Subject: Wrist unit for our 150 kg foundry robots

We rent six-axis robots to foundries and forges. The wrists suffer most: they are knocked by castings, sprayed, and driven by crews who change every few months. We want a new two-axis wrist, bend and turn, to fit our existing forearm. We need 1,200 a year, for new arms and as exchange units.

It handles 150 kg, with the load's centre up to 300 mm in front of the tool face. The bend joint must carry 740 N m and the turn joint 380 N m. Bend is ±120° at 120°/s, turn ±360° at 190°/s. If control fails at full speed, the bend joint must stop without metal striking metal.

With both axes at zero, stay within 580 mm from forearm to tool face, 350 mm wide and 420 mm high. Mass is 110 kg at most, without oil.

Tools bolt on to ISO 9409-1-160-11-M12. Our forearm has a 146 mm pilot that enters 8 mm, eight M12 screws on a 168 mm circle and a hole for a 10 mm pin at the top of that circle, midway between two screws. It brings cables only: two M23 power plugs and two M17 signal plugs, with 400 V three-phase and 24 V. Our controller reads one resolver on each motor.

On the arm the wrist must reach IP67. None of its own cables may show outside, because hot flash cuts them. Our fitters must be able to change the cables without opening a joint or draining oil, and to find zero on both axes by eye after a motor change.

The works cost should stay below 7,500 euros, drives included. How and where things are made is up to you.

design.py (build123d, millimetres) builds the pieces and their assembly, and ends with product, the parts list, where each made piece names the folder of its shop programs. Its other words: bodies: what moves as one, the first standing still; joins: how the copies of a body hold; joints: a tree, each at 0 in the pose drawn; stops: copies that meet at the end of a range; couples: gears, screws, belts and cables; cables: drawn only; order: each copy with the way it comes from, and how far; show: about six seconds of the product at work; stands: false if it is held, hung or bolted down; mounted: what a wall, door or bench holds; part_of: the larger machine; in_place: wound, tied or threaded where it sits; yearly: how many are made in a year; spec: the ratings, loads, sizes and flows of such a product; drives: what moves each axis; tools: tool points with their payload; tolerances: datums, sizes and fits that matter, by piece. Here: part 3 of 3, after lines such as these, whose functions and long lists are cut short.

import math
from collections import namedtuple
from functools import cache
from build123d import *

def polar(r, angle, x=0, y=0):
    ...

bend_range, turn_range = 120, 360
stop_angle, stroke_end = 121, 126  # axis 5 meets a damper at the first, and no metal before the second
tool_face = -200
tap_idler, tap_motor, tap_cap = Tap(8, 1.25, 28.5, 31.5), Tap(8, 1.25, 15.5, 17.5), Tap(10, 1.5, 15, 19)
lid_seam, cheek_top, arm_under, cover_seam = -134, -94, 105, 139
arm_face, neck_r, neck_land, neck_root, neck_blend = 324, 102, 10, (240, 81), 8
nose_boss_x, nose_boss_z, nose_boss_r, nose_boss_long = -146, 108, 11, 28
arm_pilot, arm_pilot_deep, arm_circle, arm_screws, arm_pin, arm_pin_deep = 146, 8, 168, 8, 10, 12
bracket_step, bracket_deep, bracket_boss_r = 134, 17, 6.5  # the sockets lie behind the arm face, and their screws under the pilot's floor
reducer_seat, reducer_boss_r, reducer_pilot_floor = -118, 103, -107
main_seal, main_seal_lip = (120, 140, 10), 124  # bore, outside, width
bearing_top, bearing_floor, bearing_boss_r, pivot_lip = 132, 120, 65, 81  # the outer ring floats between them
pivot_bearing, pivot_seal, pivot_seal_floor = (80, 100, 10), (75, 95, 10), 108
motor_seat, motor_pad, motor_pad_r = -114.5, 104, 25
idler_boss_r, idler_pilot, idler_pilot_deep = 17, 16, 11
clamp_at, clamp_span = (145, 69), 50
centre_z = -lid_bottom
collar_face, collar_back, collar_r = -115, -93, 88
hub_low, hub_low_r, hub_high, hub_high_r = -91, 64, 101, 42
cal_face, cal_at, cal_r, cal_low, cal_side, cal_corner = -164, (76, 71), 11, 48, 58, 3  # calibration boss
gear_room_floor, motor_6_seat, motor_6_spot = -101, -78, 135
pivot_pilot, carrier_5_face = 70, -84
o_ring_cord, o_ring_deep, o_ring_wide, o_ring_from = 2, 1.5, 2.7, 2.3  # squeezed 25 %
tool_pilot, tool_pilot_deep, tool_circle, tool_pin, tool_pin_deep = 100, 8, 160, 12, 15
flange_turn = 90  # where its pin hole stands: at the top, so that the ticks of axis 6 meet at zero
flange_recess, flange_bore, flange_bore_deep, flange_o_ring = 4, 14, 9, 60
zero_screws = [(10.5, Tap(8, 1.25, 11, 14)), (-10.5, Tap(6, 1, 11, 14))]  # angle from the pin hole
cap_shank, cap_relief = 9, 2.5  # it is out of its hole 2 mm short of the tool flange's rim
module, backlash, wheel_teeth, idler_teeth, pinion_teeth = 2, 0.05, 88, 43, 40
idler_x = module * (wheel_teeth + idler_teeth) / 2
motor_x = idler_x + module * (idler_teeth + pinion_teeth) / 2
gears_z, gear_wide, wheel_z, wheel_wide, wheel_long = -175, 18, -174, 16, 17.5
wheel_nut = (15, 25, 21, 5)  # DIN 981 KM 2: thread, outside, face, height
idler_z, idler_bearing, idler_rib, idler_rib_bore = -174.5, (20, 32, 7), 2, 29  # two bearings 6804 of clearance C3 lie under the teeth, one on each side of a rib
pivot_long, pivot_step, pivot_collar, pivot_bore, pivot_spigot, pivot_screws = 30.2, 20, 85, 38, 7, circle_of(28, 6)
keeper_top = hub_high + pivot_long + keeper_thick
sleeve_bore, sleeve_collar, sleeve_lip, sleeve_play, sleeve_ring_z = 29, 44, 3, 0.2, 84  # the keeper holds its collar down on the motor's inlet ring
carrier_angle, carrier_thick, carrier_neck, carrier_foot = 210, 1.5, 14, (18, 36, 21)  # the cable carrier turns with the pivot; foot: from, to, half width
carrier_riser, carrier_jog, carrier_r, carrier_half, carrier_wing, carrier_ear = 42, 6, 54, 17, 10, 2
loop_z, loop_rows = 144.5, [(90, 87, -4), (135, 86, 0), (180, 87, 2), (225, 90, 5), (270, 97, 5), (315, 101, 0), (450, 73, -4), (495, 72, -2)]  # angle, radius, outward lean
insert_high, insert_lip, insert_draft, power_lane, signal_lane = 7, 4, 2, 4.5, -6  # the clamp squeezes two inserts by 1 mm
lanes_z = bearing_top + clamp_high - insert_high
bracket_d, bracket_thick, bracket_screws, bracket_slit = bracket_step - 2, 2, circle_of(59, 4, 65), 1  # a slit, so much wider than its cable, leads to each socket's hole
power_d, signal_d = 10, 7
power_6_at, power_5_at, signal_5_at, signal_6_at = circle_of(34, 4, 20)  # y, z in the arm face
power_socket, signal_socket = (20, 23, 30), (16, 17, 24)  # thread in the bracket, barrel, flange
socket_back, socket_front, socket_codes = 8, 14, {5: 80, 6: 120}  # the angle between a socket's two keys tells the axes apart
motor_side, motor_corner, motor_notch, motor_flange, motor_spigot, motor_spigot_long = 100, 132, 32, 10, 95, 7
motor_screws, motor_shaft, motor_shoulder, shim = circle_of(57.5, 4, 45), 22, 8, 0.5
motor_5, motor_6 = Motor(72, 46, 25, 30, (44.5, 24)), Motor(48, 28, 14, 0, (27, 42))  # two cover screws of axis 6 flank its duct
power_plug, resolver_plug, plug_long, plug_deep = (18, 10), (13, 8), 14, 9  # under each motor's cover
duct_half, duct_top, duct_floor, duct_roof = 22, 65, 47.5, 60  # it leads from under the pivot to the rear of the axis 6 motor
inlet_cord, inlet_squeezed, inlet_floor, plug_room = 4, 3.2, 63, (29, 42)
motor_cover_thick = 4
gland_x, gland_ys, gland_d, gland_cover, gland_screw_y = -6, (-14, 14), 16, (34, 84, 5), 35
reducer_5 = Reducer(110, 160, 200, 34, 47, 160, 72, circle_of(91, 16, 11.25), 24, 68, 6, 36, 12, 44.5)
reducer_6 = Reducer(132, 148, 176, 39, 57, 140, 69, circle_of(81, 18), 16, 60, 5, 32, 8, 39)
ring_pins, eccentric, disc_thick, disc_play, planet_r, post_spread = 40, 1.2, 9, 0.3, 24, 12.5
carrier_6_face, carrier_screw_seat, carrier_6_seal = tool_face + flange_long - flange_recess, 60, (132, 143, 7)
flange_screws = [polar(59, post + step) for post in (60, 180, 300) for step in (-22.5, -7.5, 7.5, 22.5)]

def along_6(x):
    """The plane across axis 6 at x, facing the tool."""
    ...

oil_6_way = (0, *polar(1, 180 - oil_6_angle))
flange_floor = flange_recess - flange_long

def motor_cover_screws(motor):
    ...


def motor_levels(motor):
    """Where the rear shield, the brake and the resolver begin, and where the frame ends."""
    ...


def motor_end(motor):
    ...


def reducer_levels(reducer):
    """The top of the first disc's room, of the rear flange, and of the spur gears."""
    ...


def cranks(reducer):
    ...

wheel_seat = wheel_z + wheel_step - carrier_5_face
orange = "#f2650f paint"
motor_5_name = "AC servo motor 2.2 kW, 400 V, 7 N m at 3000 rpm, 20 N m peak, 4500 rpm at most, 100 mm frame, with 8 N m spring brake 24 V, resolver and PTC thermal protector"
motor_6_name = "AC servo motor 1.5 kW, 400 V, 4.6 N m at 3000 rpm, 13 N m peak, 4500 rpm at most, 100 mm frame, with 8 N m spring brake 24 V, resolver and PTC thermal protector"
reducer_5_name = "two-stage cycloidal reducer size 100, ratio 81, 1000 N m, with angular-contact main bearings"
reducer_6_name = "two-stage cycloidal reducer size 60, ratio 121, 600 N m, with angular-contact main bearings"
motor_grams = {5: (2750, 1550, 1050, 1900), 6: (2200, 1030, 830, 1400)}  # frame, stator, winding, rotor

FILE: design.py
reducer_grams = {5: (3000, 3000, 145, 170, 130, 430), 6: (2750, 2850, 130, 150, 130, 300)}  # case, carrier, outer ring, inner ring, crankshaft, disc


def made(name, material, finish, **more):
    return {name: {"folder": name.lower().replace(" ", "_"), "material": material, "finish": finish, **more}}


def bought(name, what, material=None, finish=None, grams=None, **more):
    return {name: {"bought": what, **{k: v for k, v in (("material", material), ("finish", finish), ("grams", grams)) if v}, **more}}


def thread(male, d, pitch, start, end):
    return {"male": male, "d": d, "pitch": pitch, "from": list(start), "to": list(end)}


def plug(name, d, pitch, long, key, grams):
    return bought(name, f"screw plug DIN908 M{d}x{pitch}, steel, hexagon socket {key}", "mild steel S235", orange, grams, threads=[thread(True, d, pitch, (0, 0, 0), (0, 0, -long))])


def motor_pieces(axis, motor, what, paint):
    name, end = f"Axis {axis} motor", motor_end(motor)
    frame, stator, winding, rotor = motor_grams[axis]
    return {**bought(f"{name} frame", what, "aluminium", paint, frame, threads=[thread(False, 4, 0.7, (*p, end), (*p, end + 10)) for p in motor_cover_screws(motor)]),
            **bought(f"{name} stator", what, "electrical steel", "dark grey steel", stator), **bought(f"{name} winding", what, "copper", "copper", winding),
            **bought(f"{name} rotor", what, "steel", "bright steel", rotor, threads=[thread(False, 6, 1, (0, 0, motor.shaft), (0, 0, motor.shaft - 19))]),
            **bought(f"{name} front bearing", what, "bearing steel", "ground steel", 130), **bought(f"{name} rear bearing", what, "bearing steel", "ground steel", 65),
            **bought(f"{name} shaft seal", what, "rubber FKM", "brown rubber", 8), **bought(f"{name} brake", what, "steel", "zinc steel", 750),
            **bought(f"{name} brake disc", what, "steel", "blackened steel", 70), **bought(f"{name} resolver", what, "steel", "dark grey steel", 130)}


def reducer_pieces(axis, what, paint, carrier_more, input_more):
    name = f"Axis {axis} reducer"
    case, carrier, outer, inner, crank, lobed = reducer_grams[axis]
    parts = {"main bearing outer ring": outer, "main bearing inner ring": inner, "crankshaft": crank, "crank bearing": 20, "needle bearing": 12, "front disc": lobed, "rear disc": lobed}
    return {**bought(f"{name} case", what, "steel", paint, case), **bought(f"{name} carrier", what, "steel", "bright steel", carrier, **carrier_more),
            **bought(f"{name} input gear", what, "steel", "ground steel", 135, **input_more), **{k: v for part, grams in parts.items() for k, v in bought(f"{name} {part}", what, "bearing steel", "ground steel", grams).items()}}


def socket_pieces(name, sizes, what, grams):
    threads = [thread(True, sizes[0], 1.5, (0, 0, 0), (0, 0, -socket_back))]
    return {**{k: v for axis, code in socket_codes.items() for k, v in bought(f"Axis {axis} {name.lower()}", f"{what}, coding {code} deg", "brass, nickel plated", "nickel", grams, threads=threads).items()},
            **bought(f"{name} nut", f"locknut M{sizes[0]}x1.5, nickel-plated brass", "brass, nickel plated", "nickel", 5, threads=[thread(False, sizes[0], 1.5, (0, 0, 0), (0, 0, -3))])}


def cap_thread(x, y, z):
    return [thread(False, tap_cap.d, tap_cap.pitch, (x, y, z), (x + tap_cap.thread, y, z))]


def o_ring(name, bore, cord=o_ring_cord):
    return bought(name, f"ORING {bore:g}x{cord}", "rubber FKM", "black rubber")


support_bearing = "thin section bearing 80 x 100 x 10, radial, greased and sealed, 13 kN"
pieces = {
    **made("Fork housing", "ductile iron", orange, threads=cap_thread(nose_boss_x, 0, nose_boss_z)),
    **made("Tilt housing", "ductile iron", orange, threads=cap_thread(cal_face, -cal_at[0], cal_at[1])),
    **made("Wrist cover", "aluminium A356", orange), **made("Gear lid", "aluminium A356", orange),
    **made("Tool flange", "alloy steel 42CrMo4", "nickel"), **made("Hollow pivot", "alloy steel 42CrMo4", "nickel"),
    **made("Motor pinion", "alloy steel 42CrMo4", "bright steel"), **made("Idler gear", "alloy steel 42CrMo4", "bright steel"),
    **made("Input wheel", "alloy steel 42CrMo4", "bright steel"), **made("Idler shaft", "alloy steel 42CrMo4", "ground steel"),
    **made("Idler spacer", "free-cutting steel 11SMnPb30", "bright steel"), **made("Cable sleeve", "acetal (POM)", "white plastic"),
    **made("Calibration cap", "free-cutting steel 11SMnPb30", orange, threads=[thread(True, tap_cap.d, tap_cap.pitch, (0, 0, -cap_relief), (0, 0, -cap_shank))]),
    **made("Near damper", "rubber NBR", "#f2650f rubber"), **made("Far damper", "rubber NBR", "#f2650f rubber"),
    **made("Cover gasket", "rubber NBR", "#c8500c rubber"), **made("Lid gasket", "rubber NBR", "#c8500c rubber"), **made("Motor gasket", "rubber NBR", "#c8500c rubber"),
    **made("Clamp insert", "rubber NBR", "black rubber"), **made("Damper plate", "stainless steel 304", "stainless steel"),
    **made("Motor shim", "stainless steel 304", "stainless steel"), **made("Bearing retainer", "stainless steel 304", "stainless steel"),
    **made("Pinion end plate", "stainless steel 304", "stainless steel"),
    **made("Inner ring keeper", "stainless steel 304", "stainless steel"), **made("Cable carrier", "stainless steel 304", "stainless steel"),
    **made("Connector bracket", "stainless steel 304", "stainless steel"), **made("Cable clamp", "stainless steel 304", "stainless steel"),
    **made("Scale plate", "stainless steel 304", "stainless steel"), **made("Zero plate", "stainless steel 304", "black paint"),
    **made("Axis 5 motor cover", "aluminium 5052-H32", "aluminium"), **made("Axis 6 motor cover", "aluminium 5052-H32", orange), **made("Gland cover", "aluminium 5052-H32", "aluminium"),
    **motor_pieces(5, motor_5, motor_5_name, "black paint"), **motor_pieces(6, motor_6, motor_6_name, orange),
    **reducer_pieces(5, reducer_5_name, "blackened steel", {}, {"threads": [thread(True, wheel_nut[0], 1, (0, 0, wheel_seat + 1), (0, 0, wheel_seat - wheel_nut[3] - 0.5))]}), **bought("Axis 5 reducer input bearing", reducer_5_name, "bearing steel", "ground steel", 30),
    **reducer_pieces(6, reducer_6_name, orange, {"threads": [thread(False, 8, 1.25, (*p, 0), (*p, -14)) for p in flange_screws]}, {}),
    **bought("Axis 6 reducer seal", reducer_6_name, "rubber FKM", "brown rubber", 20),
    **bought("Support bearing outer ring", support_bearing, "bearing steel", "ground steel", 69.8), **bought("Support bearing inner ring", support_bearing, "bearing steel", "ground steel", 62.5),
    **bought("Support bearing balls", support_bearing, "steel balls in a brass cage", "brass", 19.3),
    **bought("Idler bearing inner ring", "BEARING 6804"), **bought("Idler bearing outer ring", "BEARING 6804"),
    **bought("Gear side seal", "rotary shaft seal 120 x 140 x 10, type AS, fkm", "rubber FKM", "brown rubber", 85),
    **bought("Pivot seal", "rotary shaft seal 75 x 95 x 10, type AS, fkm, stainless spring", "rubber FKM", "brown rubber", 58),  # its sprung lip faces the spray, and it is packed with grease
    **o_ring("Sleeve O-ring", pivot_bore - 2 * o_ring_deep), **o_ring("Inlet O-ring", sleeve_bore, inlet_cord), **o_ring("Pivot O-ring", pivot_pilot - 2 * o_ring_deep),
    **o_ring("Motor O-ring", motor_spigot - 2 * o_ring_deep), **o_ring("Carrier O-ring", reducer_5.hub - 2 * o_ring_deep), **o_ring("Case O-ring", reducer_6.spigot), **o_ring("Flange O-ring", flange_o_ring + 1),
    **plug("Axis 5 oil plug", 10, 1, 8, 5, 7.3), **plug("Axis 6 oil plug", 12, 1.5, 12, 6, 13.4), **plug("Calibration plug", 8, 1, 8, 4, 5.1),
    **bought("Axis 5 plug ring", "flat sealing ring DIN 7603 10 x 14 x 1, copper, for M10", "copper, annealed", "copper", 0.64),
    **bought("Axis 6 plug ring", "flat sealing ring DIN 7603 12 x 16 x 1.5, copper, for M12", "copper, annealed", "copper", 1.1),
    **socket_pieces("Power socket", power_socket, "circular connector M23, 8 pins, keyed, panel, 630 V, 30 A", 60),
    **socket_pieces("Signal socket", signal_socket, "circular connector M17, 8 pins, keyed, shielded, panel, 60 V, 3 A", 30),
    **bought("Motor power plug", "rectangular crimp plug, 8 pins, keyed, with latch, 600 V, 13 A", "PA6 V0", "white plastic", 3),
    **bought("Resolver plug", "small rectangular crimp plug, 8 pins, keyed, with latch, 60 V, 3 A", "PA6 V0", "black plastic", 1.6),
    **bought("Cable tie", "nylon cable tie 4.8 wide and 200 long, heat-stabilised, 220 N", "pa66", "black plastic", 1),
    **bought("Cable gland", "cable gland M16x1.5, nickel-plated brass, IP68, for 5 to 10 mm", "brass, nickel plated", "nickel", 25, threads=[thread(True, gland_d, 1.5, (0, 0, 0), (0, 0, -6))]),
    **bought("Pinion key", "parallel key DIN6885 A 6 x 6 x 25, steel C45", "steel C45", "bright steel", 6.7), **bought("Short key", "parallel key DIN6885 A 6 x 6 x 14, steel C45", "steel C45", "bright steel", 3.6),
    **bought("Idler circlip", "shaft circlip DIN 471 20 x 1.2, groove 19 x 1.3", "spring steel", "blackened spring steel", 1.3, flexible=True),
    **bought("Wheel nut, thread lock", "slotted shaft nut DIN 981 KM 2, M15x1", "steel", "bright steel", 10, threads=[thread(False, wheel_nut[0], 1, (0, 0, 0), (0, 0, wheel_nut[3]))]),
    **bought("Carrier pin", "slotted spring pin ISO 8752 12 x 30, heavy duty, 104.1 kN", "spring steel", "oiled spring steel", 16),  # its slot lies in the line of the load
    **bought("Motor washer", "ISO7089 M8"), **bought("Arm pin", "ISO2338 10x24"), **bought("Flange pin", "ISO2338 8x16"),
    # Cap screws are of class 12.9 and go into degreased holes: the carrier's M12 at 120 N m, M8 at 35, the motors' at 24, M6 at 10, M4 at 3; the wheel nut at 40 N m.
    **bought("Cover screw", "ISO4762 M6x16", finish=orange), **bought("Lid screw", "ISO4762 M6x16", finish=orange), **bought("Damper screw, thread lock", "ISO7380 M6x12", finish=orange),
    **bought("Ring screw", "ISO4762 M8x30", finish=orange), **bought("Flange screw", "ISO4762 M8x30", finish="blackened steel"),
    **bought("Case screw", "ISO4762 M8x25"), **bought("Carrier screw, thread lock", "ISO4762 M12x75"), **bought("Pivot screw", "ISO4762 M6x55"),
    **bought("Motor screw, thread lock", "ISO4762 M8x25"), **bought("Motor cover screw", "ISO4762 M4x12"), **bought("Gland cover screw", "ISO4762 M4x10"),
    **bought("Bracket screw, thread lock", "ISO4762 M6x12"), **bought("Clamp screw, thread lock", "ISO4762 M6x12"), **bought("Retainer screw, thread lock", "ISO7380 M6x12"),
    **bought("Pinion screw, thread lock", "ISO4762 M6x20"), **bought("Idler screw, thread lock", "ISO4762 M8x60"), **bought("Input gear screw, thread lock", "ISO4762 M6x20"),
    **bought("Scale screw, thread lock", "ISO7380 M4x8", finish="stainless steel"), **bought("Large zero screw, thread lock", "ISO7380 M8x10", finish="stainless steel"), **bought("Small zero screw, thread lock", "ISO7380 M6x10", finish="stainless steel"),
}


def copies(name, last=1, first=1):
    return [f"{name}-{k}" for k in range(first, last + 1)]


def ones(*names):
    return [f"{name}-1" for name in names]


def motor_fixed(axis):
    return ones(*(f"Axis {axis} motor {part}" for part in ("frame", "stator", "winding", "front bearing", "rear bearing", "shaft seal", "brake", "resolver")))


def motor_turning(axis):
    return ones(f"Axis {axis} motor rotor", f"Axis {axis} motor brake disc")


def reducer_fixed(axis):
    return [f"Axis {axis} reducer case-1", *copies(f"Axis {axis} reducer main bearing outer ring", 2), *(["Axis 6 reducer seal-1"] if axis == 6 else [])]


def reducer_output(axis):
    name = f"Axis {axis} reducer"
    return [f"{name} carrier-1", *copies(f"{name} main bearing inner ring", 2), *copies(f"{name} crank bearing", 6), *copies(f"{name} input bearing", 2 * (axis == 5))]


def reducer_inside(axis):
    name = f"Axis {axis} reducer"
    return {**{f"axis {axis} crank {k}": [f"{name} crankshaft-{k}"] for k in (1, 2, 3)},
            f"axis {axis} front disc": [f"{name} front disc-1", *copies(f"{name} needle bearing", 3)], f"axis {axis} rear disc": [f"{name} rear disc-1", *copies(f"{name} needle bearing", 6, 4)]}


def reducer_unit(axis):
    return [*reducer_fixed(axis), *reducer_output(axis), f"Axis {axis} reducer input gear-1", *(c for body in reducer_inside(axis).values() for c in body)]


def world(x, y, z):
    return [x, y, z + centre_z]


def hinge(name, on, at, axis, **more):
    return {"name": name, "type": "hinge", "on": on, "moves": more.pop("moves", name), "at": at, "axis": axis, **more}


def reducer_joints(axis, reducer, carrier, place, way):
    """The cranks turn in the carrier, and each disc on a cam of the first crank."""
    spots = {f"crank {k + 1}": (carrier, p) for k, p in enumerate(cranks(reducer))}
    spots |= {f"{name} disc": (f"axis {axis} crank 1", (reducer.crank_r + side * eccentric, 0)) for name, side in (("front", 1), ("rear", -1))}
    return [hinge(f"axis {axis} {name}", on, world(*(place * Pos(*p, reducer_levels(reducer)[0] - 10)).position), way) for name, (on, p) in spots.items()]


def reducer_ratio(reducer):
    return 1 + ring_pins * planet_r / reducer.sun_r


def reducer_couples(axis, reducer, source):
    name, drive = f"Axis {axis} reducer", f"axis {axis}"
    return [{"follows": source, "drive": drive, "ratio": reducer_ratio(reducer), "between": ones(f"{name} input gear", f"{name} crankshaft"), "unit": True},
            *({"follows": f"{drive} crank {k}", "drive": drive, "ratio": -ring_pins, "between": [f"{name} crankshaft-{k}", f"{name} carrier-1"], "unit": True} for k in (1, 2, 3)),
            *({"follows": f"{drive} {side} disc", "drive": f"{drive} crank 1", "ratio": -1, "between": ones(f"{name} {side} disc", f"{name} crankshaft"), "unit": True} for side in ("front", "rear"))]


up, down, front, rear, near, far = [0, 0, 1], [0, 0, -1], [-1, 0, 0], [1, 0, 0], [0, -1, 0], [0, 1, 0]


def put(what, way=None, travel=40):
    return {"put": what, **({"from": list(way), "travel": travel} if way else {})}


cable_lane = motor_x + motor_side / 2 + 7


def from_arm_face(at):
    """From a socket's back, up behind the axis 5 motor."""
    x = arm_face - bracket_deep + bracket_thick - socket_back
    return [["fork", world(x, *at), front], ["fork", world(cable_lane, at[0], at[1] + x - cable_lane), up], ["fork", world(cable_lane, at[0], 100), up]]


def axis_5_cable(at, gland_y, d, finish):
    x, lane, top = motor_x + gland_x, cable_lane, motor_seat + shim - motor_end(motor_5) + motor_cover_thick + gland_cover[2] + 22
    over_top = Vector(x - lane, gland_y - at[0]).normalized()
    return {"d": d, "finish": finish, "through": [*from_arm_face(at), ["fork", world(lane, at[0], top), up], ["fork", world((x + lane) / 2, (at[0] + gland_y) / 2, top + (lane - x) / 2), list(over_top)],
                                                  ["fork", world(x, gland_y, top), down], ["fork", world(x, gland_y, motor_seat + shim - motor_levels(motor_5)[3] + 1 + plug_long), down]]}


def cable_loop(z, inward):
    """The free loop from the clamp to the carrier; its inner turn goes with the tilt housing. The lower cable starts so far inward, and slips under the upper one."""
    return [["fork" if angle < 360 else "tilt", world(*polar(r - inward * (k == 0), angle), z), [*polar(1, angle + 90 - lean), 0]] for k, (angle, r, lean) in enumerate(loop_rows)]


def from_carrier(d, z, curl, top, foot):
    """Along the carrier, round to the pivot's bore, down it from top to foot, and through the motor's duct."""
    place, r, level = Pos(0, 0, z) * Rot(0, 0, carrier_angle), carrier_r + d / 2, duct_floor + d / 2 + 0.2
    first, last, hub = ((place * Pos(*p)).position for p in ((r, -carrier_half), (r, carrier_half), (r - curl, carrier_half)))
    reach = Vector(*top, z) - hub
    leaves, dive = math.degrees(math.atan2(reach.Y, reach.X) - math.acos(curl / reach.length)) % 360 + 360, math.sqrt(reach.length**2 - curl**2)
    way = [[first, polar(1, carrier_angle + 90)], [last, polar(1, carrier_angle + 90)], *([(*polar(curl, a, hub.X, hub.Y), z), polar(1, a + 90)] for a in ((carrier_angle + leaves) / 2, leaves))]
    return [*(["tilt", world(*p), [*along, 0]] for p, along in way), ["tilt", world(*top, z - dive), down], ["tilt", world(*foot, level + curl), down],
            ["tilt", world(foot[0] + curl, foot[1], level), rear], ["tilt", world(motor_6_seat - motor_end(motor_6) - 5, foot[1], level), rear]]


def axis_6_cable(at, side, d, above, curl, top, foot, finish):
    """Over the axis 5 motor, through the clamp, round the loop and down the hollow pivot. It lies at side in the clamp, and so far above the lower cable's underside from there on."""
    clamp = [["fork", world(clamp_at[0] + way * 14, clamp_at[1] + side, lanes_z), front] for way in (1, -1)]
    return {"d": d, "finish": finish, "through": [
        *from_arm_face(at), ["fork", world(cable_lane - 36, at[0] + 12, lanes_z + 4), list(Vector(-2, 1).normalized())], *clamp,
        *cable_loop(loop_z + above + (d - signal_d) / 2, (power_lane - side) / 2), *from_carrier(d, keeper_top + carrier_wing + above + d / 2, curl, top, foot)]}


def fit(at, size="H7", **more):
    return {"at": list(at), "size": size, **more}


reducer_pilot_at, carrier_seat_at, flange_recess_at = [reducer_5.nose / 2, 0, reducer_seat + 5], [reducer_5.hub / 2, 0, hub_low + 4], [reducer_6.hub / 2, 0, flange_floor - 2]
tolerances = {
    "Fork housing": {"general": "ISO 2768-mK", "datums": [[reducer_boss_r - 10, 0, reducer_seat], reducer_pilot_at],
                     "features": [fit(reducer_pilot_at), fit((main_seal[1] / 2, 0, reducer_pilot_floor + 5), "H8"), fit((pivot_bearing[1] / 2, 0, bearing_top - 5), position=0.02),
                                  fit((pivot_seal[1] / 2, 0, bearing_floor - 5), "H8"), fit((arm_face - 4, arm_pilot / 2, 0)),
                                  fit((idler_x + idler_pilot / 2, 0, lid_seam + 5), position=0.04), fit((motor_x + motor_spigot / 2, 0, motor_seat - 5), position=0.04)]},
    "Tilt housing": {"general": "ISO 2768-mK", "datums": [[reducer_5.post_r, 0, carrier_5_face], carrier_seat_at],
                     "features": [fit(carrier_seat_at), fit((pivot_pilot / 2, 0, hub_high - 4), position=0.02), fit((pivot_bore / 2, 0, sleeve_ring_z), "H8"),
                                  fit((collar_face + 8, reducer_6.spigot / 2, 0)), fit((motor_6_seat - 5, motor_spigot / 2, 0))]},
    "Tool flange": {"general": "ISO 2768-mK", "datums": [[tool_pilot / 2 - 5, 0, flange_floor], flange_recess_at], "features": [fit(flange_recess_at), fit((tool_pilot / 2, 0, -4)), fit((tool_circle / 2, 0, -4))]}}

product = {
    "name": "Industrial robot wrist, axes 5 and 6, 150 kg, foundry version",
    "yearly": 1200,
    "part_of": "six-axis industrial robot",
    "stands": False,
    "mounted": ["Fork housing-1"],
    "pieces": pieces,  # without the gear oil of the two reducers

    "bodies": {
        "fork": ["Fork housing-1"],
        "tilt": [*ones("Tilt housing", "Hollow pivot", "Inner ring keeper", "Cable sleeve", "Support bearing inner ring", "Carrier O-ring", "Case O-ring", "Calibration plug", "Axis 6 plug ring", "Axis 6 oil plug", "Scale plate",
                       "Axis 6 motor cover", "Motor gasket", "Cable carrier", "Sleeve O-ring", "Inlet O-ring", "Pivot O-ring"), "Motor power plug-2", "Resolver plug-2", *copies("Cable tie", 2), *copies("Carrier pin", 3),
                 "Calibration cap-2", "Motor O-ring-2", *copies("Scale screw, thread lock", 2), *copies("Pivot screw", 6), *copies("Carrier screw, thread lock", 6), *copies("Ring screw", 18),
                 *copies("Motor washer", 8, 5), *copies("Motor screw, thread lock", 8, 5), *copies("Motor cover screw", 8, 5), *reducer_output(5), *reducer_fixed(6), *motor_fixed(6)],
        "flange": [*ones("Tool flange", "Flange pin", "Flange O-ring", "Zero plate", "Large zero screw, thread lock", "Small zero screw, thread lock"), *copies("Flange screw", 12), *reducer_output(6)],
        "axis 5 rotor": [*motor_turning(5), *ones("Motor pinion", "Pinion key", "Pinion end plate", "Pinion screw, thread lock")],
        "idler": ["Idler gear-1", *copies("Idler bearing outer ring", 2)],
        "axis 5 input": ones("Axis 5 reducer input gear", "Input wheel", "Wheel nut, thread lock"),
        "axis 6 rotor": [*motor_turning(6), *ones("Axis 6 reducer input gear", "Input gear screw, thread lock", "Short key")],
        **reducer_inside(5), **reducer_inside(6)},
    "joins": [["Gear side seal-1", "Fork housing-1", "press"], ["Pivot seal-1", "Fork housing-1", "press"],  # sold 0.3 over their bores, drawn as fitted
              ["Flange pin-1", "Axis 6 reducer carrier-1", "press"],  # m6 in H7 is only a driving fit, and the pin is shut in
              *([pin, seat_of, "press"] for pin in copies("Carrier pin", 3) for seat_of in ones("Axis 5 reducer carrier", "Tilt housing")),
              *([f"{plug}-{k}", f"Axis {axis} motor frame-1", "snap"] for plug in ("Motor power plug", "Resolver plug") for k, axis in ((1, 5), (2, 6))),
              *([tie, "Cable carrier-1", "tie"] for tie in copies("Cable tie", 2)),
              ["Arm pin-1", "Fork housing-1", "press"], ["Support bearing inner ring-1", "Hollow pivot-1", "press"],
              *([outer, "Idler gear-1", "press"] for outer in copies("Idler bearing outer ring", 2)),
              ["Near damper-1", "Damper plate-1", "glue"], ["Far damper-1", "Damper plate-2", "glue"]],
    "joints": [
        hinge("axis 5", "fork", world(0, 0, 0), up, moves="tilt", range=[-bend_range, bend_range]),
        hinge("axis 6", "tilt", world(carrier_6_face, 0, 0), front, moves="flange", range=[-turn_range, turn_range]),
        hinge("axis 5 input", "fork", world(0, 0, wheel_z), up), hinge("idler", "fork", world(idler_x, 0, idler_z), up), hinge("axis 5 rotor", "fork", world(motor_x, 0, motor_seat), up),
        hinge("axis 6 rotor", "tilt", world(motor_6_seat, 0, 0), front),
        *reducer_joints(5, reducer_5, "tilt", Pos(0, 0, carrier_5_face), up), *reducer_joints(6, reducer_6, "flange", Location(along_6(carrier_6_face)) * Rot(0, 0, flange_turn), front)],
    "stops": [{"joint": "axis 5", "at": side * stop_angle, "between": ones("Tilt housing", damper)} for side, damper in ((1, "Near damper"), (-1, "Far damper"))],
    "couples": [
        *reducer_couples(5, reducer_5, "axis 5 input"),
        {"follows": "idler", "drive": "axis 5 input", "ratio": -wheel_teeth / idler_teeth, "between": ["Idler gear-1", "Input wheel-1"]},
        {"follows": "axis 5 rotor", "drive": "idler", "ratio": -idler_teeth / pinion_teeth, "between": ["Motor pinion-1", "Idler gear-1"]},
        *reducer_couples(6, reducer_6, "axis 6 rotor")],
    # Axis 5: 7 N m x 178.2 x 0.75 = 935 N m, 120 deg/s at 3560 rpm, brake 1425 N m. Axis 6: 4.6 N m x 121 x 0.75 = 417 N m, 190 deg/s at 3830 rpm, brake 968 N m.
    # The rated torques hold to 3000 rpm; at top speed 790 and 340 N m can be given without a rest
    "drives": [{"joint": "axis 5", "by": ["Axis 5 motor stator-1", "Axis 5 motor rotor-1"], "rated": 900, "peak": 2000, "speed": 120, "brake": True},
               {"joint": "axis 6", "by": ["Axis 6 motor stator-1", "Axis 6 motor rotor-1"], "rated": 400, "peak": 1000, "speed": 190, "brake": True}],
    "tolerances": tolerances,
    "tools": [{"on": "Tool flange-1", "at": world(tool_face, 0, 0), "payload_kg": 150}],  # the load's centre lies up to 300 mm before this face, which gives the 740 N m in spec
    # Supply, all from the host's cabinet through the forearm to the four sockets in the arm face:
    #   drive 5, up to 400 V three-phase, 4.5 A lasting, 12 A peak: axis 5 power cable (4 x 0.75 mm2) to the axis 5 motor, with earth to its frame
    #   drive 6, up to 400 V three-phase, 3 A lasting, 9 A peak: axis 6 power cable (4 x 0.75 mm2) to the axis 6 motor, with earth to its frame
    #   brake output, 24 V DC, 0.8 A a brake: a pair in each power cable, plus on pin 2 and minus on pin 5; a second pair reads the winding's thermistor
    #   measuring board in the host's base, 7 V at 4 kHz: a signal cable of three shielded pairs to each resolver
    #   the host's two-channel stop circuit cuts both drives and the brake output, so that both brakes close
    # The axis 6 pair is of a chain grade for 4.5 diameters of bend. Its jackets end at the duct's mouth, and the loose cores to the plugs are left out
    "cables": [axis_5_cable(power_5_at, gland_ys[1], power_d, "orange rubber"), axis_5_cable(signal_5_at, gland_ys[0], signal_d, "green rubber"),
               axis_6_cable(power_6_at, power_lane, power_d, signal_d, 30, (4.5, 8), (-7, 6), "orange rubber"), axis_6_cable(signal_6_at, signal_lane, signal_d, 0, 22, (-2, -7), (-2, -7), "green rubber")],
    # The harness comes with its sockets, nuts, plugs and gland cover on the cables. The cables go sideways into the bracket's slits and the slit of the axis 5 motor's cover,
    # the slack glands let the gland cover slide up them, and the axis 6 plugs pass down the sleeve and along the duct. The forearm's plugs are reached through the forearm.
    "order": [
        {"group": "axis 6 motor", "steps": [put([*motor_fixed(6), *motor_turning(6)]), put(["Motor O-ring-2"], front), put(["Short key-1"], (0, *polar(1, 180 - flange_turn)), 20),
                                            put(["Inlet O-ring-1"], up), put(["Motor gasket-1"], rear)]},
        {"group": "tool flange", "steps": [put(["Tool flange-1"]), put(["Flange O-ring-1"], rear), put(["Zero plate-1"], (0, *polar(1, 180 - flange_turn)), 30),
                                           put(["Large zero screw, thread lock-1"], (0, *polar(1, 180 - flange_turn - zero_screws[0][0])), 30), put(["Small zero screw, thread lock-1"], (0, *polar(1, 180 - flange_turn - zero_screws[1][0])), 30)]},
        {"group": "tilt unit", "steps": [
            put(["Tilt housing-1"]), put(["Case O-ring-1"], front, 70), put(reducer_unit(6), front, 110), put(copies("Ring screw", 18), front, 80),
            put(["@axis 6 motor"], rear, 200), put(copies("Motor washer", 8, 5), rear, 170), put(copies("Motor screw, thread lock", 8, 5), rear, 190), put(["Input gear screw, thread lock-1"], front, 90),
            put(["Scale plate-1"], front), put(copies("Scale screw, thread lock", 2), front), put(["Calibration plug-1"], up),
            put(["Flange pin-1"], front), put(["@tool flange"], front, 50), put(copies("Flange screw", 12), front, 50), {"put": ["Calibration cap-2"], "path": [[-cap_shank - 1, 0, 0], [0, -40, 40]]},
            put(["Axis 6 plug ring-1"], oil_6_way), put(["Axis 6 oil plug-1"], oil_6_way)]},
        {"group": "axis 5 reducer", "steps": [put(reducer_unit(5)), put(["Carrier O-ring-1"], up), put(copies("Carrier pin", 3), up)]},
        {"group": "axis 5 motor", "steps": [put([*motor_fixed(5), *motor_turning(5)]), put(["Motor O-ring-1"], down, 60), put(["Pinion key-1"], (*polar(1, 180 / pinion_teeth), 0), 70),
                                            put(["Motor pinion-1"], down, 60), put(["Pinion end plate-1"], down), put(["Pinion screw, thread lock-1"], down)]},
        {"group": "idler", "steps": [put(["Idler gear-1"]), put(["Idler bearing inner ring-2", "Idler bearing outer ring-2"], up), put(["Idler shaft-1"], up), put(["Idler spacer-1"], down),
                                     put(["Idler bearing inner ring-1", "Idler bearing outer ring-1"], down), put(["Idler circlip-1"], down)]},
        {"group": "pivot", "steps": [put(["Hollow pivot-1"]), put(ones("Support bearing outer ring", "Support bearing balls", "Support bearing inner ring"), up), put(["Pivot O-ring-1"], down)]},
        {"group": "sleeve", "steps": [put(["Cable sleeve-1"]), put(["Sleeve O-ring-1"], down)]},
        {"group": "gland cover", "steps": [put(["Gland cover-1"]), put(copies("Cable gland", 2), up)]},
        {"group": "near damper", "steps": [put(["Damper plate-1"]), put(["Near damper-1"], front)]}, {"group": "far damper", "steps": [put(["Damper plate-2"]), put(["Far damper-1"], front)]},
        {"group": "connectors", "steps": [put(["Connector bracket-1"]), put([f"Axis {axis} {kind} socket-1" for axis in (5, 6) for kind in ("power", "signal")], rear), put([*copies("Power socket nut", 2), *copies("Signal socket nut", 2)], front)]},
        put(["Fork housing-1"]), put(["Gear side seal-1"], down, 60), put(["Pivot seal-1"], up, 50),
        put(["@near damper"], front, 340), put(["@far damper"], front, 340), put(copies("Damper screw, thread lock", 4), front, 340),
        put(["@tilt unit"], near, 280), put(["@axis 5 reducer"], down, 110), put(copies("Case screw", 16), down, 60), put(copies("Carrier screw, thread lock", 6), down, 110),
        put(["@pivot"], up, 60), put(["@sleeve"], up, 90), put(["Bearing retainer-1"], up), put(copies("Retainer screw, thread lock", 4), up),
        put(["Inner ring keeper-1"], up), put(["Cable carrier-1"], up), put(copies("Pivot screw", 6), up, 90),
        put(["Motor shim-1"], up, 270), put(["@axis 5 motor"], up, 350), put(copies("Motor washer", 4), up, 280), put(copies("Motor screw, thread lock", 4), up, 300),
        put(["Input wheel-1"], down), put(["Wheel nut, thread lock-1"], down), put(["@idler"], down, 70), put(["Idler screw, thread lock-1"], down, 80),
        put(["Lid gasket-1"], down, 60), put(["Gear lid-1"], down, 60), put(copies("Lid screw", 14), down, 70),
        put(["@connectors"], rear), put(copies("Bracket screw, thread lock", 4), rear), put(ones("Motor power plug", "Resolver plug"), up, 110), put(["Axis 5 motor cover-1"], up, 80), put(copies("Motor cover screw", 4), up, 80),
        put(["@gland cover"], up, 80), put(copies("Gland cover screw", 2), up, 80),
        # Axis 5 is turned to 90 degrees for these three steps, so that the rear of the axis 6 motor faces the fitter; here they come in from the side
        *({"put": what, "path": [[out, 0, 0], [0, -220, 0]]} for what, out in ((["Motor power plug-2", "Resolver plug-2"], 22), (["Axis 6 motor cover-1"], 6), (copies("Motor cover screw", 8, 5), 14))),
        put(["Clamp insert-1"], up), put(["Clamp insert-2"], up), put(["Cable clamp-1"], up), put(copies("Clamp screw, thread lock", 2), up), {"put": copies("Cable tie", 2), "in_place": "tied"},
        put(["Axis 5 plug ring-1"], near), put(["Axis 5 oil plug-1"], near), put(["Axis 5 plug ring-2"], far), put(["Axis 5 oil plug-2"], far),
        put(["Cover gasket-1"], up), put(["Wrist cover-1"], up, 60), put(copies("Cover screw", 6), up, 70), put(["Calibration cap-1"], front, 20), put(["Arm pin-1"], rear)],
    "show": [{"move": {"axis 5": 100, "axis 6": 180}, "seconds": 1.5}, {"move": {"axis 6": -90}, "seconds": 1.5}, {"move": {"axis 5": -100, "axis 6": 180}, "seconds": 2}, {"move": {"axis 5": 0, "axis 6": 0}, "seconds": 1.2}],
    "spec": {"grams": 96000, "volts": 400, "watts": 3700, "ip": 67, "mates": [["Tool flange-1", "PCD 160"]],
             "loads": [{"joint": "axis 5", "newton_metres": 740}, {"joint": "axis 6", "newton_metres": 380}]},
}
